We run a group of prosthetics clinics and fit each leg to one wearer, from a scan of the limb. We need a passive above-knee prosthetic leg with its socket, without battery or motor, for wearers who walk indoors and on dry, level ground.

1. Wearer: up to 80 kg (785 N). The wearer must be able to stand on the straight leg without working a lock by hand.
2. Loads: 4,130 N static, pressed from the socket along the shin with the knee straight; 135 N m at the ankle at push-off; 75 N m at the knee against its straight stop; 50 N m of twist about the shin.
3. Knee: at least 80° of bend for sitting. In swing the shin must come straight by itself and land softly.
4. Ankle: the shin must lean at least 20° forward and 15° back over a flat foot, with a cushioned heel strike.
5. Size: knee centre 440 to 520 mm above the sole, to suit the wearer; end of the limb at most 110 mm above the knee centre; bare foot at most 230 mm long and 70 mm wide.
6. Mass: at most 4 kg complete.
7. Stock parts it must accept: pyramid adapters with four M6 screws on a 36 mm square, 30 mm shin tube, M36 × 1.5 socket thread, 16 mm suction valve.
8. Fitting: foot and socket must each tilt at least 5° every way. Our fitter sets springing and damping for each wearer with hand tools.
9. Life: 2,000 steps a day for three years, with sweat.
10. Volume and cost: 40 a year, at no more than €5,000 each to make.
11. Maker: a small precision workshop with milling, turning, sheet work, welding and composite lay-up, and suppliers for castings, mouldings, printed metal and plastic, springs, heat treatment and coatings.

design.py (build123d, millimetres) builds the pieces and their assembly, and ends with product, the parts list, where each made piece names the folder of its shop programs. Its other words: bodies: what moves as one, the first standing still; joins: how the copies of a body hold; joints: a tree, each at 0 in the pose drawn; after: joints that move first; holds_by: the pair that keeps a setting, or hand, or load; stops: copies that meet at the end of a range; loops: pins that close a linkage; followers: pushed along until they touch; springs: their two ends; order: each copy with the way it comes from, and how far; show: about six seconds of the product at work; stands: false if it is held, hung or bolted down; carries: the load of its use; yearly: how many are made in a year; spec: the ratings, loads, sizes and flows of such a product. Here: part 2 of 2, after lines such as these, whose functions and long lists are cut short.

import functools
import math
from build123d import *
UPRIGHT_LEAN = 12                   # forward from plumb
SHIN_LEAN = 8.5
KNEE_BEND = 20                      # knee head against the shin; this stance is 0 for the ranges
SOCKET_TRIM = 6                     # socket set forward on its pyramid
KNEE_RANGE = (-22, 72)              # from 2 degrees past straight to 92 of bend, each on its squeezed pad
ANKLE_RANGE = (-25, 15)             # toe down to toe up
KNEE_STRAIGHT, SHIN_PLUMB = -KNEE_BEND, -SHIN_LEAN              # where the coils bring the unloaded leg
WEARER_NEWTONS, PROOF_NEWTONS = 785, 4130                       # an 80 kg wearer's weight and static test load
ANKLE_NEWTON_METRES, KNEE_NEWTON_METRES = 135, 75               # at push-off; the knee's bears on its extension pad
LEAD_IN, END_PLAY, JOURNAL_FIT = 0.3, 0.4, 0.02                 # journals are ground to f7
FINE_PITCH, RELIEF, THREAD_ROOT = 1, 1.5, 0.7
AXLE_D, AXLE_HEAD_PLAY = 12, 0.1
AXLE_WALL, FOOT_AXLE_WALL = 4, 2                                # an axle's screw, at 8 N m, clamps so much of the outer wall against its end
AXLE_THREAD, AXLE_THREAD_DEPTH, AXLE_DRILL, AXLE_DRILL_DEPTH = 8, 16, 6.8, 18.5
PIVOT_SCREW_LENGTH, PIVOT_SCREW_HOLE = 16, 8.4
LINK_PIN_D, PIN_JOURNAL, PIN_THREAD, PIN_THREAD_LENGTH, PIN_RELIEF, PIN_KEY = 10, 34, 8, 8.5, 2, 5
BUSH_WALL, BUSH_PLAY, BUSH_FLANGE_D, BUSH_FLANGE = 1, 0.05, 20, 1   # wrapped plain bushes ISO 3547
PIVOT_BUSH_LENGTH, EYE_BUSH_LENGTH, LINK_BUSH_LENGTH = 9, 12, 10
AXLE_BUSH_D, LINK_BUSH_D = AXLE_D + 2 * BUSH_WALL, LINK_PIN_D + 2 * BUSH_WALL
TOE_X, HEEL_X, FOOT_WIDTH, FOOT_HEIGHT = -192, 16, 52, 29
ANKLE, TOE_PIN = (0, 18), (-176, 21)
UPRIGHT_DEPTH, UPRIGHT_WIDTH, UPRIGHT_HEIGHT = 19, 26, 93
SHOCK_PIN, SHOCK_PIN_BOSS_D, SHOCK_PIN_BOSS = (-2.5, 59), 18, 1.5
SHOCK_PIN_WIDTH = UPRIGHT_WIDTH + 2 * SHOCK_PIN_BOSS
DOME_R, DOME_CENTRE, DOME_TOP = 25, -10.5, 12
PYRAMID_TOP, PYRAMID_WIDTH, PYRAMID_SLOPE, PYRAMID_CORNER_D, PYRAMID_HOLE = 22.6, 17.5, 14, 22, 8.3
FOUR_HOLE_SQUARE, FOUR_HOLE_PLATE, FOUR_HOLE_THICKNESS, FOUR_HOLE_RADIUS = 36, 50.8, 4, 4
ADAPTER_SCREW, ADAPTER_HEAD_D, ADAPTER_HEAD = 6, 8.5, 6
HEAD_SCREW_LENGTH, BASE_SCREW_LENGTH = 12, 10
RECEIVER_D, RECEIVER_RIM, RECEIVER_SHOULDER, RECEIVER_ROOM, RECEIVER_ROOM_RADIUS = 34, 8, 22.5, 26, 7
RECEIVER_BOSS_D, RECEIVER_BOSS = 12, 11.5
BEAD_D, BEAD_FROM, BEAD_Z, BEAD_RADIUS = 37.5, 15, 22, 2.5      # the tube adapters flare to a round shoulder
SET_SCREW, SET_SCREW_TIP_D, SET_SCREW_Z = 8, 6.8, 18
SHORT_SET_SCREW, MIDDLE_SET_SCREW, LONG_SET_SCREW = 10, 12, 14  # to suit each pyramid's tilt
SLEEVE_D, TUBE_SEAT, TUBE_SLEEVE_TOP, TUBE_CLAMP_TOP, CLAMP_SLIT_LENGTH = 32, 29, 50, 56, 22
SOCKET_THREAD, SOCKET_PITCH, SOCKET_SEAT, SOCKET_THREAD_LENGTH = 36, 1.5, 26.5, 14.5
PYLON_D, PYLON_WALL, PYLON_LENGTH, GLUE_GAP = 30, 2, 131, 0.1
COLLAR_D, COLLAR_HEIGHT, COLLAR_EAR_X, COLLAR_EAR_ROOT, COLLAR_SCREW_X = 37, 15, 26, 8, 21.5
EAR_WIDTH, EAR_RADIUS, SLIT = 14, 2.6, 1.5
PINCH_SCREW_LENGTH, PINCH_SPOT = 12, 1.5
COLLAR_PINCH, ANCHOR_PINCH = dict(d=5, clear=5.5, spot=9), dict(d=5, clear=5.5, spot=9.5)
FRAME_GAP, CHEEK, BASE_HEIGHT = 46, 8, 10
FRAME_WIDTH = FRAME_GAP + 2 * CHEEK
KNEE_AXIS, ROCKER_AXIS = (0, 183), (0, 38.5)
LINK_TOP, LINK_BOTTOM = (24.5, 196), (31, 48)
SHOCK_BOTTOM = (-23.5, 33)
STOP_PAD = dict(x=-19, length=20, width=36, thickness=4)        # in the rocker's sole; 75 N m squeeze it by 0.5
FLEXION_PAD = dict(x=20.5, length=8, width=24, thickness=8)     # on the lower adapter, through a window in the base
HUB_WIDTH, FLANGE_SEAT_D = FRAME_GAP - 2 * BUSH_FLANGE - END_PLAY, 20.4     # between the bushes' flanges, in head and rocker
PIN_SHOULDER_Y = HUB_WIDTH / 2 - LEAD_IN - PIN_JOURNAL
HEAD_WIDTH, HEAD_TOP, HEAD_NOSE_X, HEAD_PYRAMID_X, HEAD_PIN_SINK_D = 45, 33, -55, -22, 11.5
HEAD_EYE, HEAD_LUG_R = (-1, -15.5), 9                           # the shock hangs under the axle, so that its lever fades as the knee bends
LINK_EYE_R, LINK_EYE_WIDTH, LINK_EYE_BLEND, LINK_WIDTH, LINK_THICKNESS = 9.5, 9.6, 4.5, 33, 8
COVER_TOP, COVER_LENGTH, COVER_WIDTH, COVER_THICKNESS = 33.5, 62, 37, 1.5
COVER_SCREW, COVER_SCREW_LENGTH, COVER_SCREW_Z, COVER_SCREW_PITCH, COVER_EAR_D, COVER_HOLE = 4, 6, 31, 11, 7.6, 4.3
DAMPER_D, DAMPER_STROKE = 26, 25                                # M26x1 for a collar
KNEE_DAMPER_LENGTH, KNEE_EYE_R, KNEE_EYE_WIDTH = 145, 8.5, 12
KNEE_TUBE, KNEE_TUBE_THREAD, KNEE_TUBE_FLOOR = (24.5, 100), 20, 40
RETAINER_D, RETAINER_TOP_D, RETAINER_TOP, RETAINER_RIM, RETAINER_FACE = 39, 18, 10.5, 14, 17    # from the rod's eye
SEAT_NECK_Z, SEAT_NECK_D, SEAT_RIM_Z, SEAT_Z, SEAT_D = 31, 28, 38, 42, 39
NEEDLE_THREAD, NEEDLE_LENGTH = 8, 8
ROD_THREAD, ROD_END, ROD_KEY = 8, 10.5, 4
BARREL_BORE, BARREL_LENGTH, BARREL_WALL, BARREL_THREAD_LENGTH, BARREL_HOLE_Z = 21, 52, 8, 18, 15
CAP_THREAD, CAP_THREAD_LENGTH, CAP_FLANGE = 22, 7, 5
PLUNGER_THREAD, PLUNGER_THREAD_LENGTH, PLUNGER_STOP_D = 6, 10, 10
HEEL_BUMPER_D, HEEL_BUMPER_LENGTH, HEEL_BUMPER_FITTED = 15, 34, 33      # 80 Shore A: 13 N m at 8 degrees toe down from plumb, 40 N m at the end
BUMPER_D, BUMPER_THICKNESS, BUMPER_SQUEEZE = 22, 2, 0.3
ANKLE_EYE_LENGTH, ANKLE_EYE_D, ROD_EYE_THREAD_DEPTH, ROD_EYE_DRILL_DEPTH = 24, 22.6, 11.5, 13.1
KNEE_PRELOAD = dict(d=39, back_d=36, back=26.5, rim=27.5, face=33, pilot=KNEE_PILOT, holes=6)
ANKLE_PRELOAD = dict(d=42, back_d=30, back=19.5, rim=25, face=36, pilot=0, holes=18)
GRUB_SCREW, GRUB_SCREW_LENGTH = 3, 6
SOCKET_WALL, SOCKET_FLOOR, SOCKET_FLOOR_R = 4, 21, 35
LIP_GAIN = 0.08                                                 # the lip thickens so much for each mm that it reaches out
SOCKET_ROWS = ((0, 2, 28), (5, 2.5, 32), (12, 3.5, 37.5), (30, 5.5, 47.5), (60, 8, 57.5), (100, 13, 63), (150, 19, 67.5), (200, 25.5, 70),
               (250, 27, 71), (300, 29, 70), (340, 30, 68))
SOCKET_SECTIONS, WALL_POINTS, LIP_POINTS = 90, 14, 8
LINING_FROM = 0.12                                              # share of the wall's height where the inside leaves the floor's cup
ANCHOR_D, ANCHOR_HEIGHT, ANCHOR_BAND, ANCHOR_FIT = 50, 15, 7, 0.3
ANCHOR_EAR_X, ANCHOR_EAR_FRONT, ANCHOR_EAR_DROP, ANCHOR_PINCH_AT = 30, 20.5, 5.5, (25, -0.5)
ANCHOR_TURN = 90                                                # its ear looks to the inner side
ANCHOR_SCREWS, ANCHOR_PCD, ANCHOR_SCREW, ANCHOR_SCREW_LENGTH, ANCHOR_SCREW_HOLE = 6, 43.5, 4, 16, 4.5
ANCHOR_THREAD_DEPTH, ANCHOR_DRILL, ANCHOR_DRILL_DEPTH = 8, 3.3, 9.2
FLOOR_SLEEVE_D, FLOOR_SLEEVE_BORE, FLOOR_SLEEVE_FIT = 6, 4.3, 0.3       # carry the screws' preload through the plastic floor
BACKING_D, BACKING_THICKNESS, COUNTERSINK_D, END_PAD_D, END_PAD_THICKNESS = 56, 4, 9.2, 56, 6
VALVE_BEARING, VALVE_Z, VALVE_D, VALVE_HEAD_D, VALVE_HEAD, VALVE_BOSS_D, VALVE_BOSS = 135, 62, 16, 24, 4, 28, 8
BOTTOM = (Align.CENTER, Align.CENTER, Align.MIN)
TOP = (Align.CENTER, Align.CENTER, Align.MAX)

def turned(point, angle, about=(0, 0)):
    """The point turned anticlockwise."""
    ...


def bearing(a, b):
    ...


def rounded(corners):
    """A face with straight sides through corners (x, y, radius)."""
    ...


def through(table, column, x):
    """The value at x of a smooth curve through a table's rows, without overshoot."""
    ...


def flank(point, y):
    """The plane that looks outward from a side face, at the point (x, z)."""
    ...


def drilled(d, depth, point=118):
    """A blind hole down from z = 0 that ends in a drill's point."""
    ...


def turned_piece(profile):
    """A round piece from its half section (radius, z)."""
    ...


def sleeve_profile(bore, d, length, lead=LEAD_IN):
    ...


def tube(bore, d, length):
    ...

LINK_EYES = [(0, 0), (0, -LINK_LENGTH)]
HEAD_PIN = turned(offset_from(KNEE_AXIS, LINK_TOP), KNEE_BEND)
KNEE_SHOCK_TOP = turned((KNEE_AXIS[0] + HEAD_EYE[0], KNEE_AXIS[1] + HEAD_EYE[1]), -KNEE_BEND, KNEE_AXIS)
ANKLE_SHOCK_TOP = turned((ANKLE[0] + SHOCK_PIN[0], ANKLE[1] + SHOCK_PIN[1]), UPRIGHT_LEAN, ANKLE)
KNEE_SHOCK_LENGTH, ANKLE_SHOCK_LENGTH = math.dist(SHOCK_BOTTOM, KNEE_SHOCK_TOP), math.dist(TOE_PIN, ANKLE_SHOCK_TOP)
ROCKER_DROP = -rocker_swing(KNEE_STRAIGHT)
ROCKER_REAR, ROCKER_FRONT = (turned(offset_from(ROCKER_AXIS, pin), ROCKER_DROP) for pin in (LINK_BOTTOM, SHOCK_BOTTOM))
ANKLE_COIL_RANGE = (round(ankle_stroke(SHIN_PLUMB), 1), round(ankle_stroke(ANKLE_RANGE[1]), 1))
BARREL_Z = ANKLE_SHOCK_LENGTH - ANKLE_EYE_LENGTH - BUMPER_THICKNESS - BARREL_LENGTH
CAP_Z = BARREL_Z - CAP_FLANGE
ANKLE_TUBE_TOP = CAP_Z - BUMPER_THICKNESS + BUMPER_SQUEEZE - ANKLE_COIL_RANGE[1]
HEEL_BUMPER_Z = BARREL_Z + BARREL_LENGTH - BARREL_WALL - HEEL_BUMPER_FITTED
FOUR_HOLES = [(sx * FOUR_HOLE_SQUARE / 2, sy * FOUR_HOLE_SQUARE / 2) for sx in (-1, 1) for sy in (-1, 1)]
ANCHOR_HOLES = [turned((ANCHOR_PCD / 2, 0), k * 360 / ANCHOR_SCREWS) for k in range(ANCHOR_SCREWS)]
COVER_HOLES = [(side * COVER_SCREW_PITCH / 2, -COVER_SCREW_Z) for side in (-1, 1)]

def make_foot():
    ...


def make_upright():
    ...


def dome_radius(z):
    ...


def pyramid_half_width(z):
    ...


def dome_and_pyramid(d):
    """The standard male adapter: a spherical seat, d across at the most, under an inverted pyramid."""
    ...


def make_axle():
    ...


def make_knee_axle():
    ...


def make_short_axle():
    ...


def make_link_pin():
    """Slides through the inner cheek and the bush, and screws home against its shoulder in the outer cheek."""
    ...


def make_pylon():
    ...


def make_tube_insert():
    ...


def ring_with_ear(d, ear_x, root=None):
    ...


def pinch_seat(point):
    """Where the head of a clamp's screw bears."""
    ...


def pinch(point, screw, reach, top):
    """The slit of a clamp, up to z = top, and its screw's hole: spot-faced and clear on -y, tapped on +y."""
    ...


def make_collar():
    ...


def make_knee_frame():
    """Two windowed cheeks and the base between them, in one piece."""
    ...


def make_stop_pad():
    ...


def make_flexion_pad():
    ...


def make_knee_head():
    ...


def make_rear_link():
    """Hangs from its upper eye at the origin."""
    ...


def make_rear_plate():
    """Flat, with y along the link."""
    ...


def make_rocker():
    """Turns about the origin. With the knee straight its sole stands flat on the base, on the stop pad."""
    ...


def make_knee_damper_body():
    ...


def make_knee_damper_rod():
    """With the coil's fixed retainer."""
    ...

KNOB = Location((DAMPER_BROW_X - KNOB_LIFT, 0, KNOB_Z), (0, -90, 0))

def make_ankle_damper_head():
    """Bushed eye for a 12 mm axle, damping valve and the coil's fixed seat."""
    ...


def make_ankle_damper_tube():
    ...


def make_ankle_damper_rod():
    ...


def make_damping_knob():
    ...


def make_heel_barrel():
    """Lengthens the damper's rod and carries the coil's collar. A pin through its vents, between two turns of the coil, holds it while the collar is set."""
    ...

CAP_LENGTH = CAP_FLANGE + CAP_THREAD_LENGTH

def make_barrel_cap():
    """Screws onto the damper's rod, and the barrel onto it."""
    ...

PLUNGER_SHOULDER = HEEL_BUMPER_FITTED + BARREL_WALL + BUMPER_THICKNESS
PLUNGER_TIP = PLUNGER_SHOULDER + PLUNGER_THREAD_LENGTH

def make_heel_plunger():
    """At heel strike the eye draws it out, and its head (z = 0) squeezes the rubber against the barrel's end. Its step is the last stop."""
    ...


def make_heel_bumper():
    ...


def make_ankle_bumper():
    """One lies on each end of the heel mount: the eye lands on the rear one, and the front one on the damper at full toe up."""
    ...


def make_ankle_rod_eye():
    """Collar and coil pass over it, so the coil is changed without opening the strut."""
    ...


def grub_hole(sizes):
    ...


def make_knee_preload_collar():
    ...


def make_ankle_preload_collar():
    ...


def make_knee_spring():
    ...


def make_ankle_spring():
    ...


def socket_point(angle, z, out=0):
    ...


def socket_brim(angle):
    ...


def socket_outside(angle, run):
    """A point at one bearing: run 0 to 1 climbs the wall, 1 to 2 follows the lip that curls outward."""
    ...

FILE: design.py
def socket_section(angle):
    """Up the outside, over the rounded rim, and down the inside to the floor."""
    outside = lambda run: socket_outside(angle, run)
    onward = lambda run: (outside(run) - outside(run - 0.001)).normalized()
    inward = lambda run: onward(run).cross(socket_outside(angle + 1, run) - socket_outside(angle - 1, run)).normalized()
    thickness = lambda run: SOCKET_WALL + LIP_GAIN * socket_brim(angle)[1] * min(run, 1) ** 4
    inside = lambda run: outside(run) + inward(run) * thickness(run)
    wall, lip = [(k / WALL_POINTS) ** 1.6 for k in range(WALL_POINTS + 1)], [1 + k / LIP_POINTS for k in range(LIP_POINTS + 1)]
    lining = [run for run in wall if run > LINING_FROM]
    floor = socket_point(angle, SOCKET_FLOOR, SOCKET_FLOOR_R - through(SOCKET_ROWS, 2, SOCKET_FLOOR))
    crest = outside(2) + (inward(2) + onward(2) * 0.7) * thickness(2) / 2
    return Wire([Edge.make_spline([outside(run) for run in wall], parameters=wall), Edge.make_spline([outside(run) for run in lip], parameters=lip),
                 Edge.make_three_point_arc(outside(2), crest, inside(2)), Edge.make_spline([inside(run) for run in lip], parameters=lip),
                 Edge.make_spline([floor, *(inside(run) for run in lining)], parameters=[LINING_FROM / 2, *lining])])


@functools.cache
def socket_skin():
    sections = [socket_section(-180 + k * 360 / SOCKET_SECTIONS) for k in range(SOCKET_SECTIONS)]
    skin = Shell.make_loft([*sections, sections[0]])
    ends = [Face(Wire([edge])) for edge in skin.edges() if edge.bounding_box().size.Z < 0.01]
    return Solid(Shell([*skin.faces(), *ends])).fix()


def valve_plane():
    """Looks outward from the face of the valve's boss."""
    point = socket_point(VALVE_BEARING, VALVE_Z)
    normal = (socket_point(VALVE_BEARING + 1, VALVE_Z) - point).cross(socket_point(VALVE_BEARING, VALVE_Z + 1) - point).normalized()
    return Plane(point + normal * (VALVE_BOSS - SOCKET_WALL - 1), z_dir=normal)


def make_socket():
    with BuildPart() as socket:
        add(socket_skin())
        with Locations(valve_plane()):
            Cylinder(VALVE_BOSS_D / 2, VALVE_BOSS - 1.5, align=TOP)
            Hole(VALVE_D / 2 + GLUE_GAP, 2 * VALVE_BOSS)
        with BuildSketch(Plane.XY.rotated((0, 0, ANCHOR_TURN))):
            add(ring_with_ear(ANCHOR_D, ANCHOR_EAR_X))
            offset(amount=ANCHOR_FIT)
        extrude(amount=ANCHOR_HEIGHT, both=True, mode=Mode.SUBTRACT)
        with Locations(Rot(0, 0, ANCHOR_TURN) * pinch_seat(ANCHOR_PINCH_AT).location):
            Cylinder(ANCHOR_PINCH["spot"] / 2, ANCHOR_D, align=BOTTOM, mode=Mode.SUBTRACT)
        with Locations([(*turned(hole, ANCHOR_TURN), SOCKET_FLOOR) for hole in ANCHOR_HOLES]):
            Cylinder((FLOOR_SLEEVE_D + FLOOR_SLEEVE_FIT) / 2, SOCKET_FLOOR, mode=Mode.SUBTRACT)
    return socket.part


def make_socket_anchor():
    """Takes the standard M36x1.5 receiver, which turns in it until the pinch screw is tight. The socket's screws go into its whole upper ring;
    a level slit frees the two jaws of the clamping band from that."""
    with BuildPart() as anchor:
        with BuildSketch(Plane.XY.offset(-ANCHOR_EAR_DROP)):
            add(ring_with_ear(ANCHOR_D, ANCHOR_EAR_X))
        extrude(amount=ANCHOR_EAR_DROP + ANCHOR_HEIGHT)
        with BuildSketch():
            Circle(ANCHOR_D)
            with Locations((ANCHOR_EAR_FRONT, 0)):
                Rectangle(ANCHOR_D / 2, EAR_WIDTH, align=(Align.MIN, Align.CENTER), mode=Mode.SUBTRACT)
        extrude(amount=-ANCHOR_EAR_DROP, mode=Mode.SUBTRACT)
        Hole(SOCKET_THREAD / 2)
        with Locations([(x, y, ANCHOR_HEIGHT) for x, y in ANCHOR_HOLES]):
            Hole(ANCHOR_SCREW / 2, ANCHOR_THREAD_DEPTH)
            add(drilled(ANCHOR_DRILL, ANCHOR_DRILL_DEPTH, 140), mode=Mode.SUBTRACT)
        with Locations((0, 0, ANCHOR_BAND)):
            Box(ANCHOR_D, 2 * ANCHOR_D, SLIT, align=(Align.MIN, Align.CENTER, Align.MIN), mode=Mode.SUBTRACT)
        pinch(ANCHOR_PINCH_AT, ANCHOR_PINCH, ANCHOR_D, ANCHOR_BAND)
    return anchor.part


def make_backing_plate():
    with BuildPart() as plate:
        Cylinder(BACKING_D / 2, BACKING_THICKNESS, align=BOTTOM)
        with Locations([(x, y, BACKING_THICKNESS) for x, y in ANCHOR_HOLES]):
            CounterSinkHole(ANCHOR_SCREW_HOLE / 2, COUNTERSINK_D / 2, counter_sink_angle=90)
    return plate.part


def make_end_pad():
    with BuildPart() as pad:
        Cylinder(END_PAD_D / 2, END_PAD_THICKNESS, align=BOTTOM)
    return pad.part


# ================================================================ bought adapters; z = 0 is the mounting face of the pyramid that each goes with
def set_screw_planes():
    """On the pyramid's four faces, looking outward."""
    face = Plane((pyramid_half_width(SET_SCREW_Z), 0, SET_SCREW_Z), x_dir=(0, 1, 0), z_dir=(math.cos(math.radians(PYRAMID_SLOPE)), 0, -math.sin(math.radians(PYRAMID_SLOPE))))
    return [Plane(Rot(0, 0, 90 * k) * face.location) for k in range(4)]


def make_four_hole_pyramid():
    with BuildPart() as adapter:
        with BuildSketch():
            RectangleRounded(FOUR_HOLE_PLATE, FOUR_HOLE_PLATE, FOUR_HOLE_RADIUS)
        extrude(amount=FOUR_HOLE_THICKNESS)
        add(dome_and_pyramid(2 * dome_radius(FOUR_HOLE_THICKNESS - 1)))
        Hole(PYRAMID_HOLE / 2)
        with Locations(FOUR_HOLES):
            Hole(ADAPTER_SCREW / 2 + 0.2)
    return adapter.part


def receiver(neck, room_top):
    """The standard female adapter; neck is its half section from the rim upward and back to the axis, as corners (radius, z, rounding)."""
    with BuildPart() as female:
        with BuildSketch(Plane.XZ):
            add(rounded([(*corner, 0)[:3] for corner in [(0, RECEIVER_RIM), (RECEIVER_D / 2, RECEIVER_RIM), *neck]]))
        revolve(axis=Axis.Z)
        with Locations(set_screw_planes()):
            Cylinder(RECEIVER_BOSS_D / 2, RECEIVER_BOSS, align=BOTTOM)
        with Locations([p.offset(RECEIVER_BOSS) for p in set_screw_planes()]):
            Cylinder(SET_SCREW / 2, RECEIVER_BOSS, align=TOP, mode=Mode.SUBTRACT)
        with BuildSketch():
            RectangleRounded(RECEIVER_ROOM, RECEIVER_ROOM, RECEIVER_ROOM_RADIUS)
        extrude(amount=room_top, mode=Mode.SUBTRACT)
        with Locations((0, 0, DOME_CENTRE)):
            Sphere(DOME_R, mode=Mode.SUBTRACT)
    return female.part


def tube_receiver(top, bore):
    bead = [(RECEIVER_D / 2, BEAD_FROM), (BEAD_D / 2, BEAD_Z, BEAD_RADIUS), (SLEEVE_D / 2, BEAD_Z + BEAD_RADIUS + 1, BEAD_RADIUS)]
    return receiver([*bead, (SLEEVE_D / 2, top), (bore / 2 + LEAD_IN, top), (bore / 2, top - LEAD_IN), (bore / 2, TUBE_SEAT),
                     (RECEIVER_ROOM / 2 - 0.5, TUBE_SEAT), (RECEIVER_ROOM / 2 - 0.5, RECEIVER_SHOULDER), (0, RECEIVER_SHOULDER)], RECEIVER_SHOULDER + 2.5)


def make_tube_sleeve():
    return tube_receiver(TUBE_SLEEVE_TOP, PYLON_D + GLUE_GAP)


def make_tube_clamp():
    with BuildPart() as clamp:
        add(tube_receiver(TUBE_CLAMP_TOP, PYLON_D))
        with Locations((0, 0, TUBE_CLAMP_TOP)):
            Box(SLIT, SLEEVE_D, 2 * CLAMP_SLIT_LENGTH, align=(Align.CENTER, Align.MIN, Align.CENTER), mode=Mode.SUBTRACT)
    return clamp.part


def make_socket_receiver():
    top = SOCKET_SEAT + SOCKET_THREAD_LENGTH
    return receiver([(RECEIVER_D / 2, SOCKET_SEAT - 1), (SOCKET_THREAD / 2, SOCKET_SEAT), (SOCKET_THREAD / 2, top - 1), (SOCKET_THREAD / 2 - 1, top), (0, top)], top)


# ================================================================ standard parts
def screw(d, length, head, key):
    """A socket screw under its head's half section."""
    with BuildPart() as piece:
        add(turned_piece([(0, -length), (d / 2 - 0.6, -length), (d / 2, 0.6 - length), (d / 2, 0), *head, (0, head[-1][1])]))
        with BuildSketch(Plane.XY.offset(head[-1][1])):
            RegularPolygon(key / 2, 6, major_radius=False)
        extrude(amount=-0.55 * d if head[-1][1] <= 0 else -0.6 * head[-1][1], mode=Mode.SUBTRACT)
    return piece.part


def button_screw(d, length):
    across, high, key = {4: (7.6, 2.2, 2.5), 8: (14, 4.4, 5)}[d]
    return screw(d, length, [(across / 2 * r, high * z) for r, z in ((1, 0), (1, 0.15), (0.9, 0.42), (0.7, 0.76), (0.44, 1))], key)


def cap_screw(d, length, across, high, key):
    return screw(d, length, [(across / 2, 0), (across / 2, high - 0.4), (across / 2 - 0.4, high)], key)


def make_pivot_screw():
    return button_screw(AXLE_THREAD, PIVOT_SCREW_LENGTH)


def make_plate_screw():
    return button_screw(COVER_SCREW, COVER_SCREW_LENGTH)


def make_head_screw():
    return cap_screw(ADAPTER_SCREW, HEAD_SCREW_LENGTH, ADAPTER_HEAD_D, ADAPTER_HEAD, 4)


def make_base_screw():
    return cap_screw(ADAPTER_SCREW, BASE_SCREW_LENGTH, ADAPTER_HEAD_D, ADAPTER_HEAD, 4)


def make_pinch_screw():
    return cap_screw(COLLAR_PINCH["d"], PINCH_SCREW_LENGTH, 8.5, 5, 4)


def make_anchor_pinch_screw():
    return cap_screw(ANCHOR_PINCH["d"], PINCH_SCREW_LENGTH, 8.5, 5, 4)


def make_floor_sleeve():
    return tube(FLOOR_SLEEVE_BORE, FLOOR_SLEEVE_D, SOCKET_FLOOR - ANCHOR_HEIGHT)


def make_anchor_screw():
    with BuildPart() as piece:
        add(turned_piece([(0, -ANCHOR_SCREW_LENGTH), (1.6, -ANCHOR_SCREW_LENGTH), (2, 0.4 - ANCHOR_SCREW_LENGTH), (2, -2.48), (4.48, 0), (0, 0)]))
        with BuildSketch():
            RegularPolygon(1.25, 6, major_radius=False)
        extrude(amount=-1.8, mode=Mode.SUBTRACT)
    return piece.part


def set_screw(length, d=SET_SCREW, tip=SET_SCREW_TIP_D):
    with BuildPart() as piece:
        add(turned_piece([(0, -length), (tip / 2, -length), (d / 2, (d - tip) / 2 - length), (d / 2, 0), (0, 0)]))
        with BuildSketch():
            RegularPolygon(d / 4, 6, major_radius=False)
        extrude(amount=-0.6 * d, mode=Mode.SUBTRACT)
    return piece.part


def make_grub_screw():
    return set_screw(GRUB_SCREW_LENGTH, GRUB_SCREW, GRUB_SCREW - 1)


def make_set_screw():
    return set_screw(MIDDLE_SET_SCREW)


def make_short_set_screw():
    return set_screw(SHORT_SET_SCREW)


def make_long_set_screw():
    return set_screw(LONG_SET_SCREW)


def make_pivot_bush():
    """The flange stands on z = 0."""
    bore, r, end = (AXLE_D + BUSH_PLAY) / 2, AXLE_BUSH_D / 2, BUSH_FLANGE - PIVOT_BUSH_LENGTH
    return turned_piece([(bore, end), (r - LEAD_IN, end), (r, end + LEAD_IN), (r, 0), (BUSH_FLANGE_D / 2, 0),
                         (BUSH_FLANGE_D / 2, BUSH_FLANGE), (bore + LEAD_IN, BUSH_FLANGE), (bore, BUSH_FLANGE - LEAD_IN)])


def bush(shaft, length):
    return turned_piece(sleeve_profile(shaft + BUSH_PLAY, shaft + 2 * BUSH_WALL, length))


def make_eye_bush():
    return bush(AXLE_D, EYE_BUSH_LENGTH)


def make_link_bush():
    return bush(LINK_PIN_D, LINK_BUSH_LENGTH)


def make_suction_valve():
    return turned_piece([(0, -VALVE_BOSS + 1), (VALVE_D / 2, -VALVE_BOSS + 1), (VALVE_D / 2, 0), (VALVE_HEAD_D / 2, 0), (VALVE_HEAD_D / 2, VALVE_HEAD - 1),
                         (VALVE_HEAD_D / 2 - 1, VALVE_HEAD), (4, VALVE_HEAD), (4, VALVE_HEAD + 2), (0, VALVE_HEAD + 2)])


# ================================================================ places
def at(point, lean=0):
    """A frame at (x, z) that leans toward the toe."""
    return Location((point[0], 0, point[1]), (0, -lean, 0))


def aimed(a, b):
    return at(a, bearing(a, b) - 90)


def tilted(angle):
    """A receiver, tilted toward the toe about the centre of its pyramid's dome."""
    return at((0, DOME_CENTRE), angle) * Pos(0, 0, -DOME_CENTRE)


def both_sides(frame, point, width):
    return [frame * flank(point, side * width / 2).location for side in (-1, 1)]


def across(frame, point, length):
    return frame * flank(point, length / 2).location * Pos(0, 0, -length)


def seated(frame, point, y):
    """An axle or pin whose end lies at y, and which points to the inner side from there."""
    return frame * Plane((point[0], y, point[1]), x_dir=(1, 0, 0), z_dir=(0, 1, 0)).location


def set_screws(frame, tilt):
    """A receiver's four screws as (length, place): each meets the pyramid's face, and has the length that ends most nearly flush."""
    screws = []
    for face in set_screw_planes():
        hole = Plane(tilted(tilt) * face.location)
        square = hole.z_dir.dot(face.z_dir)
        run = (SET_SCREW_TIP_D / 2 * math.sqrt(max(0, 1 - square ** 2)) - (hole.origin - face.origin).dot(face.z_dir)) / square
        length = min((SHORT_SET_SCREW, MIDDLE_SET_SCREW, LONG_SET_SCREW), key=lambda n: abs(run + n - RECEIVER_BOSS))
        screws.append((length, frame * hole.offset(run + length).location))
    return screws


FLIP = Rot(180, 0, 0)
GROUND = Location()
UPRIGHT = at(ANKLE, UPRIGHT_LEAN)
ANKLE_PYRAMID = UPRIGHT * Pos(0, 0, UPRIGHT_HEIGHT)
SHIN = ANKLE_PYRAMID * tilted(SHIN_LEAN - UPRIGHT_LEAN)
COLLAR = SHIN * Pos(0, 0, TUBE_CLAMP_TOP - COLLAR_HEIGHT) * Rot(0, 0, 90)
FRAME = SHIN * Pos(0, 0, PYLON_LENGTH + 2 * TUBE_SEAT)
HEAD = FRAME * at(KNEE_AXIS, -KNEE_BEND)
HEAD_PYRAMID = HEAD * Pos(HEAD_PYRAMID_X, 0, HEAD_TOP)
RECEIVER = HEAD_PYRAMID * tilted(SOCKET_TRIM)
SOCKET = RECEIVER * Pos(0, 0, SOCKET_SEAT)
ANCHOR = SOCKET * Rot(0, 0, ANCHOR_TURN)
LINK = FRAME * at(LINK_TOP, bearing(LINK_BOTTOM, LINK_TOP) - 90)
COVER = LINK * Plane.YZ.offset(LINK_THICKNESS / 2).location
ROCKER = FRAME * at(ROCKER_AXIS, -ROCKER_DROP)
KNEE_SHOCK, ANKLE_SHOCK = FRAME * aimed(SHOCK_BOTTOM, KNEE_SHOCK_TOP), aimed(TOE_PIN, ANKLE_SHOCK_TOP)
KNEE_COLLAR, ROD_EYE = KNEE_SHOCK * Rot(0, 180, 0), ANKLE_SHOCK * Pos(0, 0, ANKLE_SHOCK_LENGTH)
AXLES = [*((GROUND, point, FOOT_WIDTH, FOOT_AXLE_WALL) for point in (ANKLE, TOE_PIN)), *((FRAME, point, FRAME_WIDTH, AXLE_WALL) for point in (KNEE_AXIS, ROCKER_AXIS)),
         (UPRIGHT, SHOCK_PIN, SHOCK_PIN_WIDTH, AXLE_WALL)]
AXLE_SEATS = [seated(frame, point, wall - width / 2) for frame, point, width, wall in AXLES]
PIVOT_SCREWS = [frame * flank(point, -width / 2).location for frame, point, width, _ in AXLES]
PIVOT_BUSHES = [place for frame, width in ((UPRIGHT, UPRIGHT_WIDTH), (ROCKER, HUB_WIDTH), (HEAD, HUB_WIDTH)) for place in both_sides(frame, (0, 0), width)]
LINK_PINS = [seated(FRAME, point, PIN_SHOULDER_Y - PIN_THREAD_LENGTH) for point in (LINK_TOP, LINK_BOTTOM, SHOCK_BOTTOM, KNEE_SHOCK_TOP)]
SET_SCREWS = set_screws(ANKLE_PYRAMID, SHIN_LEAN - UPRIGHT_LEAN) + set_screws(FRAME * FLIP, 0) + set_screws(HEAD_PYRAMID, SOCKET_TRIM)
GRUB_SCREWS = [eye * grub_hole(sizes).offset(GRUB_SCREW_LENGTH + (DAMPER_D - sizes["d"]) / 2).location for eye, sizes in ((KNEE_COLLAR, KNEE_PRELOAD), (ROD_EYE, ANKLE_PRELOAD))]


def copies(piece, places):
    return [place * piece for place in places]


if __name__ == "__main__":
    assembly = Compound(children=[
        GROUND * make_foot(),  # Foot-1
        UPRIGHT * make_upright(),  # Upright-1
        *copies(make_axle(), AXLE_SEATS[:2]),  # Axle
        *copies(make_knee_axle(), AXLE_SEATS[2:4]),  # Knee axle
        AXLE_SEATS[4] * make_short_axle(),  # Short axle-1
        *copies(make_pivot_screw(), PIVOT_SCREWS),  # Pivot screw
        *copies(make_pivot_bush(), PIVOT_BUSHES),  # Pivot bush
        SHIN * make_tube_clamp(),  # Tube clamp-1
        COLLAR * make_collar(),  # Collar-1
        COLLAR * pinch_seat((COLLAR_SCREW_X, COLLAR_HEIGHT / 2)).location * make_pinch_screw(),  # Pinch screw-1
        SHIN * Pos(0, 0, TUBE_SEAT) * make_pylon(),  # Pylon-1
        *copies(make_tube_insert(), [end * Pos(0, 0, TUBE_SEAT) for end in (SHIN, FRAME * FLIP)]),  # Tube insert
        FRAME * FLIP * make_tube_sleeve(),  # Tube sleeve-1
        *copies(make_set_screw(), [place for length, place in SET_SCREWS if length == MIDDLE_SET_SCREW]),  # Set screw
        *copies(make_short_set_screw(), [place for length, place in SET_SCREWS if length == SHORT_SET_SCREW]),  # Short set screw
        *copies(make_long_set_screw(), [place for length, place in SET_SCREWS if length == LONG_SET_SCREW]),  # Long set screw
        *copies(make_four_hole_pyramid(), (FRAME * FLIP, HEAD_PYRAMID)),  # Four-hole pyramid
        *copies(make_base_screw(), [FRAME * FLIP * Pos(x, y, FOUR_HOLE_THICKNESS) for x, y in FOUR_HOLES]),  # Base screw
        *copies(make_head_screw(), [HEAD_PYRAMID * Pos(x, y, FOUR_HOLE_THICKNESS) for x, y in FOUR_HOLES]),  # Head screw
        FRAME * make_knee_frame(),  # Knee frame-1
        FRAME * Pos(FLEXION_PAD["x"], 0, 0) * make_flexion_pad(),  # Flexion pad-1
        HEAD * make_knee_head(),  # Knee head-1
        LINK * make_rear_link(),  # Rear link-1
        *copies(make_link_bush(), [across(LINK, eye, LINK_BUSH_LENGTH) for eye in LINK_EYES]),  # Link bush
        *copies(make_link_pin(), LINK_PINS),  # Link pin
        COVER * make_rear_plate(),  # Rear plate-1
        *copies(make_plate_screw(), [COVER * Pos(x, y, COVER_THICKNESS) for x, y in COVER_HOLES]),  # Plate screw
        ROCKER * make_rocker(),  # Rocker-1
        ROCKER * Pos(STOP_PAD["x"], 0, BASE_HEIGHT - ROCKER_AXIS[1]) * make_stop_pad(),  # Stop pad-1
        KNEE_SHOCK * make_knee_damper_body(),  # Knee damper body-1
        KNEE_SHOCK * make_knee_damper_rod(),  # Knee damper rod-1
        KNEE_SHOCK * Pos(0, 0, KNEE_PRELOAD["face"]) * make_knee_spring(),  # Knee spring-1
        KNEE_COLLAR * make_knee_preload_collar(),  # Knee preload collar-1
        ANKLE_SHOCK * make_ankle_damper_head(),  # Ankle damper head-1
        ANKLE_SHOCK * make_ankle_damper_tube(),  # Ankle damper tube-1
        ANKLE_SHOCK * make_ankle_damper_rod(),  # Ankle damper rod-1
        ANKLE_SHOCK * KNOB * make_damping_knob(),  # Damping knob-1
        ANKLE_SHOCK * Pos(0, 0, CAP_Z) * make_barrel_cap(),  # Barrel cap-1
        ANKLE_SHOCK * Pos(0, 0, BARREL_Z) * make_heel_barrel(),  # Heel barrel-1
        ANKLE_SHOCK * Pos(0, 0, HEEL_BUMPER_Z) * make_heel_plunger(),  # Heel plunger-1
        ANKLE_SHOCK * Pos(0, 0, HEEL_BUMPER_Z - (HEEL_BUMPER_LENGTH - HEEL_BUMPER_FITTED) / 2) * make_heel_bumper(),  # Heel bumper-1
        *copies(make_ankle_bumper(), [ANKLE_SHOCK * Pos(0, 0, z) for z in (CAP_Z - BUMPER_THICKNESS, BARREL_Z + BARREL_LENGTH)]),  # Ankle bumper
        ANKLE_SHOCK * Pos(0, 0, SEAT_Z) * make_ankle_spring(),  # Ankle spring-1
        ROD_EYE * make_ankle_rod_eye(),  # Ankle rod eye-1
        across(ROD_EYE, (0, 0), EYE_BUSH_LENGTH) * make_eye_bush(),  # Eye bush-1
        ROD_EYE * make_ankle_preload_collar(),  # Ankle preload collar-1
        *copies(make_grub_screw(), GRUB_SCREWS),  # Grub screw
        RECEIVER * make_socket_receiver(),  # Socket receiver-1
        ANCHOR * make_socket_anchor(),  # Socket anchor-1
        ANCHOR * pinch_seat(ANCHOR_PINCH_AT).location * make_anchor_pinch_screw(),  # Anchor pinch screw-1
        SOCKET * make_socket(),  # Socket-1
        *copies(make_floor_sleeve(), [ANCHOR * Pos(x, y, ANCHOR_HEIGHT) for x, y in ANCHOR_HOLES]),  # Floor sleeve
        ANCHOR * Pos(0, 0, SOCKET_FLOOR) * make_backing_plate(),  # Backing plate-1
        *copies(make_anchor_screw(), [ANCHOR * Pos(x, y, SOCKET_FLOOR + BACKING_THICKNESS - 0.12) for x, y in ANCHOR_HOLES]),  # Anchor screw
        SOCKET * Pos(0, 0, SOCKET_FLOOR + BACKING_THICKNESS) * make_end_pad(),  # End pad-1
        SOCKET * valve_plane().location * make_suction_valve(),  # Suction valve-1
    ])


# ================================================================ the product
def spot(frame, point=(0, 0)):
    return [round(v, 4) for v in (frame * at(point)).position]


def way(frame, x, y, z):
    return [round(v, 6) for v in (frame * Pos(x, y, z)).position - frame.position]


def named(piece, *numbers):
    return [f"{piece}-{n}" for n in numbers]


def put(names, direction=None, travel=30):
    return {"put": names if isinstance(names, list) else [names], **({"from": direction, "travel": travel} if direction else {})}


def from_both_sides(piece, first, travel=20):
    return [put(f"{piece}-{first}", OUTER, travel), put(f"{piece}-{first + 1}", INNER, travel)]


def made(name, material, finish, **more):
    return {name: {"folder": name.lower().replace(" ", "_"), "material": material, "finish": finish, **more}}


def bought(name, what, finish, **more):
    return {name: {"bought": what, "finish": finish, **more}}


def thread(male, d, pitch, start, end):
    return {"male": male, "d": d, "pitch": pitch, "from": list(start), "to": list(end)}

def along_z(male, d, pitch, start, end):
    return thread(male, d, pitch, (0, 0, start), (0, 0, end))


def pin_threads(*points):
    return [thread(False, PIN_THREAD, 1.25, (x, PIN_SHOULDER_Y, z), (x, -HUB_WIDTH / 2, z)) for x, z in points]


def collar_threads(sizes):
    return [along_z(False, DAMPER_D, FINE_PITCH, -sizes["back"], -sizes["face"] - sizes["pilot"])]


def axle_steps(name, screw):
    return [put(name, INNER, 70), put(f"Pivot screw-{screw}", OUTER, 20)]


def set_screw_names(first, last):
    lengths = [length for length, _ in SET_SCREWS]
    return [f"{SET_SCREW_PIECES[lengths[k]]}-{lengths[:k + 1].count(lengths[k])}" for k in range(first, last)]


def lock_steps(first):
    return [put(name, way(place, 0, 0, 1), 15) for name, (_, place) in zip(set_screw_names(first, first + 4), SET_SCREWS[first:])]


def plain_bush(name, sizes, grams):
    return bought(name, f"bronze-backed PTFE-lined plain bush ISO 3547 {sizes}", "bronze", material="phosphor bronze", grams=grams)


SET_SCREW_PIECES = {SHORT_SET_SCREW: "Short set screw", MIDDLE_SET_SCREW: "Set screw", LONG_SET_SCREW: "Long set screw"}
OUTER, INNER, UP = [0, -1, 0], [0, 1, 0], [0, 0, 1]
SHIN_UP, SHIN_DOWN, SOCKET_UP, SOCKET_DOWN = way(SHIN, 0, 0, 1), way(SHIN, 0, 0, -1), way(SOCKET, 0, 0, 1), way(SOCKET, 0, 0, -1)
AL, AL_HARD, TITANIUM, TITANIUM_HARD, STEEL = "aluminium 6061-T6", "aluminium 7075-T6", "titanium grade 2", "titanium grade 5", "stainless steel 420"
SATIN, DARK, BLACK, BRIGHT = "aluminium", "#141414 anodised", "blackened steel", "stainless steel"
RECEIVER_THREADS = [thread(False, SET_SCREW, 1.25, p.offset(RECEIVER_BOSS).origin, p.offset(RECEIVER_BOSS / 2).origin) for p in set_screw_planes()]
STRUT_UP, STRUT_DOWN, SHOCK_DOWN = way(ANKLE_SHOCK, 0, 0, 1), way(ANKLE_SHOCK, 0, 0, -1), way(KNEE_SHOCK, 0, 0, -1)
# With its knob at 12 N s/mm the knee's damper, whose lever grows toward straight, lands a shin let go from 57 degrees at 2 rad/s
KNEE_DAMPER = f"sealed oil damper for a coil-over shock, {KNEE_DAMPER_LENGTH} x {DAMPER_STROKE}, bushed eyes, rebound 2 to 20 N s/mm by its knob, compression 0.5 N s/mm"
ANKLE_DAMPER = f"sealed oil damper for a coil-over shock, stroke {DAMPER_STROKE}, bushed eye and M8x1 rod, cushioned top-out, rebound 2 to 20 N s/mm by its knob"
ANKLE_DAMPER_PARTS = ["Ankle damper head-1", "Ankle damper tube-1", "Damping knob-1"]

# The leg is passive: it has no motor, supply, board or cable. The wearer's hip and the coils move it.
product = {
    "name": "Above-knee prosthesis with coil-over knee and ankle",
    "yearly": 40,           # a small workshop's legs, each made for one wearer
    "pieces": {
        **made("Foot", AL, SATIN),
        **made("Upright", TITANIUM_HARD, "titanium"),
        **made("Axle", STEEL, BLACK),
        **made("Knee axle", STEEL, BLACK),
        **made("Short axle", STEEL, BLACK),
        **made("Link pin", STEEL, BRIGHT, threads=[along_z(True, PIN_THREAD, 1.25, 0, PIN_THREAD_LENGTH - PIN_RELIEF)]),
        **made("Collar", AL_HARD, "#0b3f9e anodised"),
        **made("Pylon", AL_HARD, SATIN),
        **made("Tube insert", AL, SATIN),
        **made("Knee frame", AL_HARD, SATIN),
        **made("Stop pad", "rubber NBR", "black rubber"),   # 90 Shore A
        **made("Flexion pad", "rubber NBR", "black rubber"),
        **made("Knee head", AL_HARD, SATIN, threads=pin_threads(HEAD_PIN, HEAD_EYE)),
        **made("Rear link", TITANIUM_HARD, "titanium"),
        **made("Rear plate", "aluminium 5052-H32", "#d3e6f0 paint"),
        **made("Rocker", AL_HARD, SATIN, threads=pin_threads(ROCKER_REAR, ROCKER_FRONT)),
        **made("Heel barrel", AL_HARD, DARK, threads=[along_z(True, DAMPER_D, FINE_PITCH, BARREL_LENGTH, BARREL_LENGTH - BARREL_THREAD_LENGTH),
                                                      along_z(False, CAP_THREAD, FINE_PITCH, 0, CAP_THREAD_LENGTH + RELIEF)]),
        **made("Barrel cap", AL_HARD, DARK, threads=[along_z(True, CAP_THREAD, FINE_PITCH, CAP_LENGTH, CAP_FLANGE + RELIEF), along_z(False, ROD_THREAD, FINE_PITCH, 0, CAP_LENGTH)]),
        **made("Heel plunger", "phosphor bronze", "bronze", threads=[along_z(True, PLUNGER_THREAD, 1, PLUNGER_TIP, PLUNGER_SHOULDER + RELIEF)]),
        **made("Heel bumper", "rubber NBR", "black rubber"),
        **made("Ankle bumper", "rubber NBR", "black rubber"),
        **made("Ankle rod eye", AL_HARD, SATIN, threads=[along_z(False, PLUNGER_THREAD, 1, -ANKLE_EYE_LENGTH, ROD_EYE_THREAD_DEPTH - ANKLE_EYE_LENGTH)]),
        **made("Knee preload collar", AL, "polished aluminium", threads=collar_threads(KNEE_PRELOAD)),
        **made("Ankle preload collar", AL, "polished aluminium", threads=collar_threads(ANKLE_PRELOAD)),
        **made("Knee spring", "spring steel", "black paint"),
        **made("Ankle spring", "spring steel", "black paint"),
        **made("Socket", "PA12", "#064a94 paint"),
        **made("Socket anchor", STEEL, BRIGHT, threads=[along_z(False, SOCKET_THREAD, SOCKET_PITCH, 0, ANCHOR_HEIGHT)]),
        **made("Backing plate", AL, SATIN),
        **made("End pad", "foam", "grey foam"),             # closed-cell EVA
        **bought("Knee damper body", KNEE_DAMPER, DARK, material=AL_HARD, grams=95, threads=[along_z(True, DAMPER_D, FINE_PITCH, KNEE_TUBE[0], KNEE_TUBE[0] + KNEE_TUBE_THREAD)]),
        **bought("Knee damper rod", KNEE_DAMPER, "chrome", material="hardened shaft steel", grams=65),
        **bought("Ankle damper head", ANKLE_DAMPER, SATIN, material=AL_HARD, grams=80,
                 threads=[thread(False, NEEDLE_THREAD, FINE_PITCH, KNOB.position, (KNOB * Pos(0, 0, -NEEDLE_LENGTH - RELIEF)).position)]),
        **bought("Ankle damper tube", ANKLE_DAMPER, DARK, material=AL_HARD, grams=35),
        **bought("Damping knob", ANKLE_DAMPER, DARK, material=AL, grams=3, threads=[along_z(True, NEEDLE_THREAD, FINE_PITCH, -NEEDLE_LENGTH, 0)]),
        **bought("Ankle damper rod", ANKLE_DAMPER, "chrome", material="hardened shaft steel", grams=32, threads=[along_z(True, ROD_THREAD, FINE_PITCH, CAP_Z + ROD_END, CAP_Z + RELIEF)]),
        **bought("Four-hole pyramid", "prosthetic four-hole pyramid adapter, 36 mm square", BRIGHT, material=TITANIUM, grams=60),
        **bought("Tube sleeve", "prosthetic tube adapter with pyramid receiver, 30 mm, bonded", "titanium", material=TITANIUM, grams=52, threads=RECEIVER_THREADS),
        **bought("Tube clamp", "prosthetic slit tube adapter with pyramid receiver, 30 mm", BRIGHT, material=TITANIUM, grams=55, threads=RECEIVER_THREADS),
        **bought("Socket receiver", "prosthetic pyramid receiver, M36x1.5", BRIGHT, material=TITANIUM, grams=48,
                 threads=[*RECEIVER_THREADS, along_z(True, SOCKET_THREAD, SOCKET_PITCH, SOCKET_SEAT + SOCKET_THREAD_LENGTH, SOCKET_SEAT)]),
        **bought("Suction valve", "one-way suction valve for prosthetic sockets, 16 mm", "black plastic", material="ABS", grams=5),
        **bought("Pivot screw", f"ISO7380 M8x{PIVOT_SCREW_LENGTH}", BLACK),
        **bought("Plate screw", f"ISO7380 M4x{COVER_SCREW_LENGTH}", BLACK),
        **bought("Pinch screw", f"ISO4762 M5x{PINCH_SCREW_LENGTH}", BRIGHT),    # class A4-80, tightened to 5 N m
        **bought("Anchor pinch screw", f"ISO4762 M5x{PINCH_SCREW_LENGTH}", BLACK),      # class 12.9
        **bought("Floor sleeve", f"spacer sleeve {FLOOR_SLEEVE_BORE} x {FLOOR_SLEEVE_D} x {SOCKET_FLOOR - ANCHOR_HEIGHT}", BRIGHT, material="stainless steel 303"),
        **bought("Anchor screw", f"ISO10642 M4x{ANCHOR_SCREW_LENGTH}", BRIGHT),
        **{name: {"bought": f"ISO4026 M8x{length}", "finish": BRIGHT} for length, name in SET_SCREW_PIECES.items()},
        **bought("Grub screw", f"ISO4026 M3x{GRUB_SCREW_LENGTH}", BRIGHT),      # with a nylon tip, which spares the thread that it bears on
        **bought("Head screw", f"small-head socket cap screw M6x{HEAD_SCREW_LENGTH}, 12.9", BLACK, material="steel", threads=[along_z(True, ADAPTER_SCREW, 1, 0, -HEAD_SCREW_LENGTH)]),
        **bought("Base screw", f"small-head socket cap screw M6x{BASE_SCREW_LENGTH}, 12.9", BLACK, material="steel", threads=[along_z(True, ADAPTER_SCREW, 1, 0, -BASE_SCREW_LENGTH)]),
        # a wrapped bush is oversize as sold and is drawn as it sits in its H7 seat
        **plain_bush("Pivot bush", "12x14x9, flanged", 4),
        **plain_bush("Eye bush", "12x14x12", 4),
        **plain_bush("Link bush", "10x12x10", 3),
    },
    "bodies": {
        "foot": ["Foot-1"],
        "shin": ["Upright-1", "Short axle-1", *named("Pivot bush", 1, 2),
                 "Tube clamp-1", "Collar-1", "Pinch screw-1", "Pylon-1", *named("Tube insert", 1, 2), "Tube sleeve-1", *set_screw_names(0, 8),
                 "Four-hole pyramid-1", *named("Base screw", 1, 2, 3, 4), "Knee frame-1", "Flexion pad-1", *named("Knee axle", 1, 2), *named("Pivot screw", 3, 4, 5)],
        "thigh": ["Knee head-1", *named("Pivot bush", 5, 6), *named("Link pin", 1, 4), "Four-hole pyramid-2", *named("Head screw", 1, 2, 3, 4), "Socket receiver-1",
                  *set_screw_names(8, 12), "Socket anchor-1", "Anchor pinch screw-1", "Socket-1", "Backing plate-1", *named("Anchor screw", *range(1, 7)),
                  *named("Floor sleeve", *range(1, 7)), "End pad-1", "Suction valve-1"],
        "link": ["Rear link-1", *named("Link bush", 1, 2), "Rear plate-1", *named("Plate screw", 1, 2)],
        "rocker": ["Rocker-1", *named("Pivot bush", 3, 4), *named("Link pin", 2, 3), "Stop pad-1"],
        "knee cylinder": ["Knee damper body-1", "Knee preload collar-1", "Grub screw-1"],
        "knee plunger": ["Knee damper rod-1", "Knee spring-1"],
        "ankle cylinder": [*ANKLE_DAMPER_PARTS, "Ankle spring-1"],
        "ankle seat": ["Ankle damper rod-1", "Barrel cap-1", "Heel barrel-1", *named("Ankle bumper", 1, 2), "Heel bumper-1", "Ankle preload collar-1", "Grub screw-2"],
        "ankle plunger": ["Heel plunger-1", "Ankle rod eye-1", "Eye bush-1"],
    },
    # Every thread but those of the collars and pinch clamps is wetted with a locking sealant, which is not listed as a join
    "joins": [
        *([f"Pivot bush-{k + 1}", host, "press"] for k, host in enumerate(2 * ["Upright-1"] + 2 * ["Rocker-1"] + 2 * ["Knee head-1"])),
        ["Eye bush-1", "Ankle rod eye-1", "press"],
        *([name, "Rear link-1", "press"] for name in named("Link bush", 1, 2)),
        ["Collar-1", "Tube clamp-1", "clamp"], ["Tube clamp-1", "Pylon-1", "clamp"], ["Pylon-1", "Tube sleeve-1", "glue"],
        *([name, "Pylon-1", "glue"] for name in named("Tube insert", 1, 2)),
        ["Stop pad-1", "Rocker-1", "glue"], ["Flexion pad-1", "Four-hole pyramid-1", "glue"],
        ["Ankle bumper-1", "Barrel cap-1", "glue"], ["Ankle bumper-2", "Heel barrel-1", "glue"], ["Suction valve-1", "Socket-1", "glue"],
        # the plate is bedded in sealant and the closed-cell pad covers the screws, so that the socket holds its suction
        ["Backing plate-1", "Socket-1", "glue"], ["End pad-1", "Backing plate-1", "glue"],
    ],
    "joints": [
        {"name": "ankle", "type": "hinge", "on": "foot", "moves": "shin", "at": spot(UPRIGHT), "axis": OUTER, "range": list(ANKLE_RANGE), "holds_by": "load"},
        # The coil keeps the knee on its extension pad, and in stance so does the wearer's weight, whose line then passes 14 mm ahead of the axle, and 21 with the pad squeezed.
        {"name": "knee", "type": "hinge", "on": "shin", "moves": "thigh", "at": spot(HEAD), "axis": INNER, "range": list(KNEE_RANGE), "holds_by": "load", "after": {"ankle": 0}},
        {"name": "link top", "type": "hinge", "on": "thigh", "moves": "link", "at": spot(LINK), "axis": INNER},
        {"name": "link bottom", "type": "hinge", "on": "link", "moves": "rocker", "at": spot(FRAME, LINK_BOTTOM), "axis": INNER},
        {"name": "knee shock eye", "type": "hinge", "on": "rocker", "moves": "knee cylinder", "at": spot(KNEE_SHOCK), "axis": INNER},
        {"name": "knee stroke", "type": "slide", "on": "knee cylinder", "moves": "knee plunger", "at": spot(KNEE_SHOCK, (0, KNEE_TUBE[1])), "axis": SHOCK_DOWN},
        {"name": "toe pin", "type": "hinge", "on": "foot", "moves": "ankle cylinder", "at": spot(ANKLE_SHOCK), "axis": INNER},
        {"name": "ankle coil", "type": "slide", "on": "ankle cylinder", "moves": "ankle seat", "at": spot(ANKLE_SHOCK, (0, ANKLE_TUBE_TOP)), "axis": STRUT_DOWN,
         "range": list(ANKLE_COIL_RANGE)},
        # the plunger runs in the heel barrel; its travel is counted from the damper's body
        {"name": "ankle stroke", "type": "slide", "on": "ankle cylinder", "moves": "ankle plunger", "at": spot(ANKLE_SHOCK, (0, BARREL_Z + BARREL_LENGTH)), "axis": STRUT_DOWN},
    ],
    "followers": [{"joint": "ankle coil", "between": ["Ankle bumper-2", "Ankle rod eye-1"], "toward": -1}],
    "loops": [
        {"between": ["rocker", "shin"], "at": spot(ROCKER), "axis": INNER},
        {"between": ["knee plunger", "thigh"], "at": spot(HEAD, HEAD_EYE), "axis": INNER},
        {"between": ["ankle plunger", "shin"], "at": spot(UPRIGHT, SHOCK_PIN), "axis": INNER},
    ],
    "stops": [
        {"joint": "knee", "at": KNEE_RANGE[0], "between": ["Stop pad-1", "Knee frame-1"]},
        {"joint": "knee", "at": KNEE_RANGE[1], "between": ["Rocker-1", "Flexion pad-1"]},
        {"joint": "ankle", "at": ANKLE_RANGE[0], "between": ["Heel plunger-1", "Heel barrel-1"]},
        # this stop also ends the ankle's travel toe up, through the barrel and the eye
        {"joint": "ankle coil", "at": ANKLE_COIL_RANGE[1], "between": ["Ankle bumper-1", "Ankle damper tube-1"]},
        {"joint": "ankle coil", "at": ANKLE_COIL_RANGE[0], "between": ["Ankle damper rod-1", "Ankle damper tube-1"]},
    ],
    "springs": [
        {"copy": "Knee spring-1", "from": ["knee cylinder", spot(KNEE_SHOCK, (0, KNEE_PRELOAD["face"]))], "to": ["knee plunger", spot(KNEE_SHOCK, (0, KNEE_SHOCK_LENGTH - RETAINER_FACE))]},
        {"copy": "Ankle spring-1", "from": ["ankle cylinder", spot(ANKLE_SHOCK, (0, SEAT_Z))], "to": ["ankle seat", spot(ROD_EYE, (0, -ANKLE_PRELOAD["face"]))]},
        {"copy": "Heel bumper-1", "from": ["ankle plunger", spot(ANKLE_SHOCK, (0, HEEL_BUMPER_Z))], "to": ["ankle seat", spot(ANKLE_SHOCK, (0, HEEL_BUMPER_Z + HEEL_BUMPER_FITTED))]},
    ],
    "order": [
        {"group": "ankle eye", "steps": [put("Ankle rod eye-1"), put("Eye bush-1", OUTER, 20)]},
        {"group": "heel mount", "steps": [
            put("Heel barrel-1"), put("Ankle bumper-2", STRUT_UP, 10), put("Heel bumper-1", STRUT_DOWN, 50), put("Heel plunger-1", STRUT_DOWN, 70), put("@ankle eye", STRUT_UP, 20)]},
        {"group": "ankle shock", "steps": [
            put([*ANKLE_DAMPER_PARTS, "Ankle damper rod-1"]), put("Ankle bumper-1", STRUT_UP, 20), put("Barrel cap-1", STRUT_UP, 20), put("@heel mount", STRUT_UP, 15),
            put("Ankle spring-1", STRUT_UP, 140), put("Ankle preload collar-1", STRUT_UP, 50), put("Grub screw-2", INNER, 20)]},
        {"group": "knee shock", "steps": [
            put(["Knee damper body-1", "Knee damper rod-1"]), put("Knee spring-1", SHOCK_DOWN, 135), put("Knee preload collar-1", SHOCK_DOWN, 50), put("Grub screw-1", INNER, 20)]},
        {"group": "ankle", "steps": [
            put("Upright-1"), *from_both_sides("Pivot bush", 1), put("@ankle shock", STRUT_DOWN), *axle_steps("Short axle-1", 5)]},
        {"group": "pylon", "steps": [
            put("Pylon-1"), put("Tube insert-1", SHIN_DOWN), put("Tube insert-2", SHIN_UP), put("Tube sleeve-1", SHIN_UP)]},
        {"group": "link", "steps": [
            put("Rear link-1"), put(named("Link bush", 1, 2), OUTER, 15), put("Rear plate-1", way(LINK, 1, 0, 0), 10),
            put(named("Plate screw", 1, 2), way(LINK, 1, 0, 0), 15)]},
        {"group": "rocker", "steps": [put("Rocker-1"), *from_both_sides("Pivot bush", 3), put("Stop pad-1", way(ROCKER, 0, 0, -1), 10)]},
        {"group": "linkage", "steps": [
            put("Knee head-1"), *from_both_sides("Pivot bush", 5), put("Four-hole pyramid-2", way(HEAD, 0, 0, 1), 10), put(named("Head screw", 1, 2, 3, 4), way(HEAD, 0, 0, 1), 20),
            put("@knee shock", SHOCK_DOWN), put("Link pin-4", INNER, 50), put("@link", way(LINK, 1, 0, 0)), put("Link pin-1", INNER, 50),
            put("@rocker", SHIN_DOWN), put(named("Link pin", 2, 3), INNER, 50)]},
        {"group": "lower adapter", "steps": [put("Four-hole pyramid-1"), put("Flexion pad-1", SHIN_UP, 10)]},
        {"group": "knee", "steps": [
            put("Knee frame-1"), put("@lower adapter", SHIN_DOWN, 15), put(named("Base screw", 1, 2, 3, 4), SHIN_DOWN, 20),
            put("@linkage", SHIN_UP, 200), *axle_steps("Knee axle-1", 3), *axle_steps("Knee axle-2", 4)]},
        {"group": "socket", "steps": [
            put("Socket-1"), put(named("Floor sleeve", *range(1, 7)), SOCKET_DOWN, 25), put("Socket anchor-1", SOCKET_DOWN, 20), put("Backing plate-1", SOCKET_UP, 330),
            put(named("Anchor screw", *range(1, 7)), SOCKET_UP, 330), put("End pad-1", SOCKET_UP, 330), put("Suction valve-1", way(SOCKET * valve_plane().location, 0, 0, 1), 15),
            put("Socket receiver-1", SOCKET_DOWN, 20), put("Anchor pinch screw-1", way(ANCHOR, 0, -1, 0), 30)]},
        put("Foot-1"), put("@ankle", UP, 40), *axle_steps("Axle-1", 1), *axle_steps("Axle-2", 2),
        put("Tube clamp-1", SHIN_UP), *lock_steps(0), put("Collar-1", SHIN_UP, 20), put("@pylon", SHIN_UP, 35), put("Pinch screw-1", way(SHIN, 1, 0, 0), 20),
        put("@knee", SHIN_UP), *lock_steps(4), put("@socket", SOCKET_UP), *lock_steps(8),
    ],
    "show": [
        {"move": {"knee": KNEE_STRAIGHT, "ankle": -20}, "seconds": 1},          # heel strike, foot flat
        {"move": {"knee": KNEE_RANGE[0], "ankle": 8}, "seconds": 1.2},          # roll over the foot on the straight knee
        {"move": {"knee": 40, "ankle": SHIN_PLUMB}, "seconds": 1},              # push off and swing
        {"move": {"knee": KNEE_STRAIGHT, "ankle": SHIN_PLUMB}, "seconds": 1},   # the coil brings the shin forward against the damper
        {"move": {"knee": KNEE_RANGE[1], "ankle": SHIN_PLUMB}, "seconds": 1.3},     # sit
        {"move": {"knee": 0, "ankle": 0}, "seconds": 1},
    ],
    "stands": False,        # it is worn, and the limb in the socket holds it upright; alone it stands on a level floor, but tips sideways at some 6 degrees
    "carries": [{"on": ["Socket-1"], "newtons": WEARER_NEWTONS}],
    "spec": {
        "grams": 3900,
        "size": [None, None, 870],
        "mates": [["Knee head-1", "holes 36"], ["Knee frame-1", "holes 36"], ["Socket anchor-1", "M36x1.5"]],
        "loads": [{"on": "Four-hole pyramid-2", "newtons": PROOF_NEWTONS, "way": SHIN_DOWN},
                  {"joint": "ankle", "newton_metres": ANKLE_NEWTON_METRES}, {"joint": "knee", "newton_metres": KNEE_NEWTON_METRES}],
    },
}
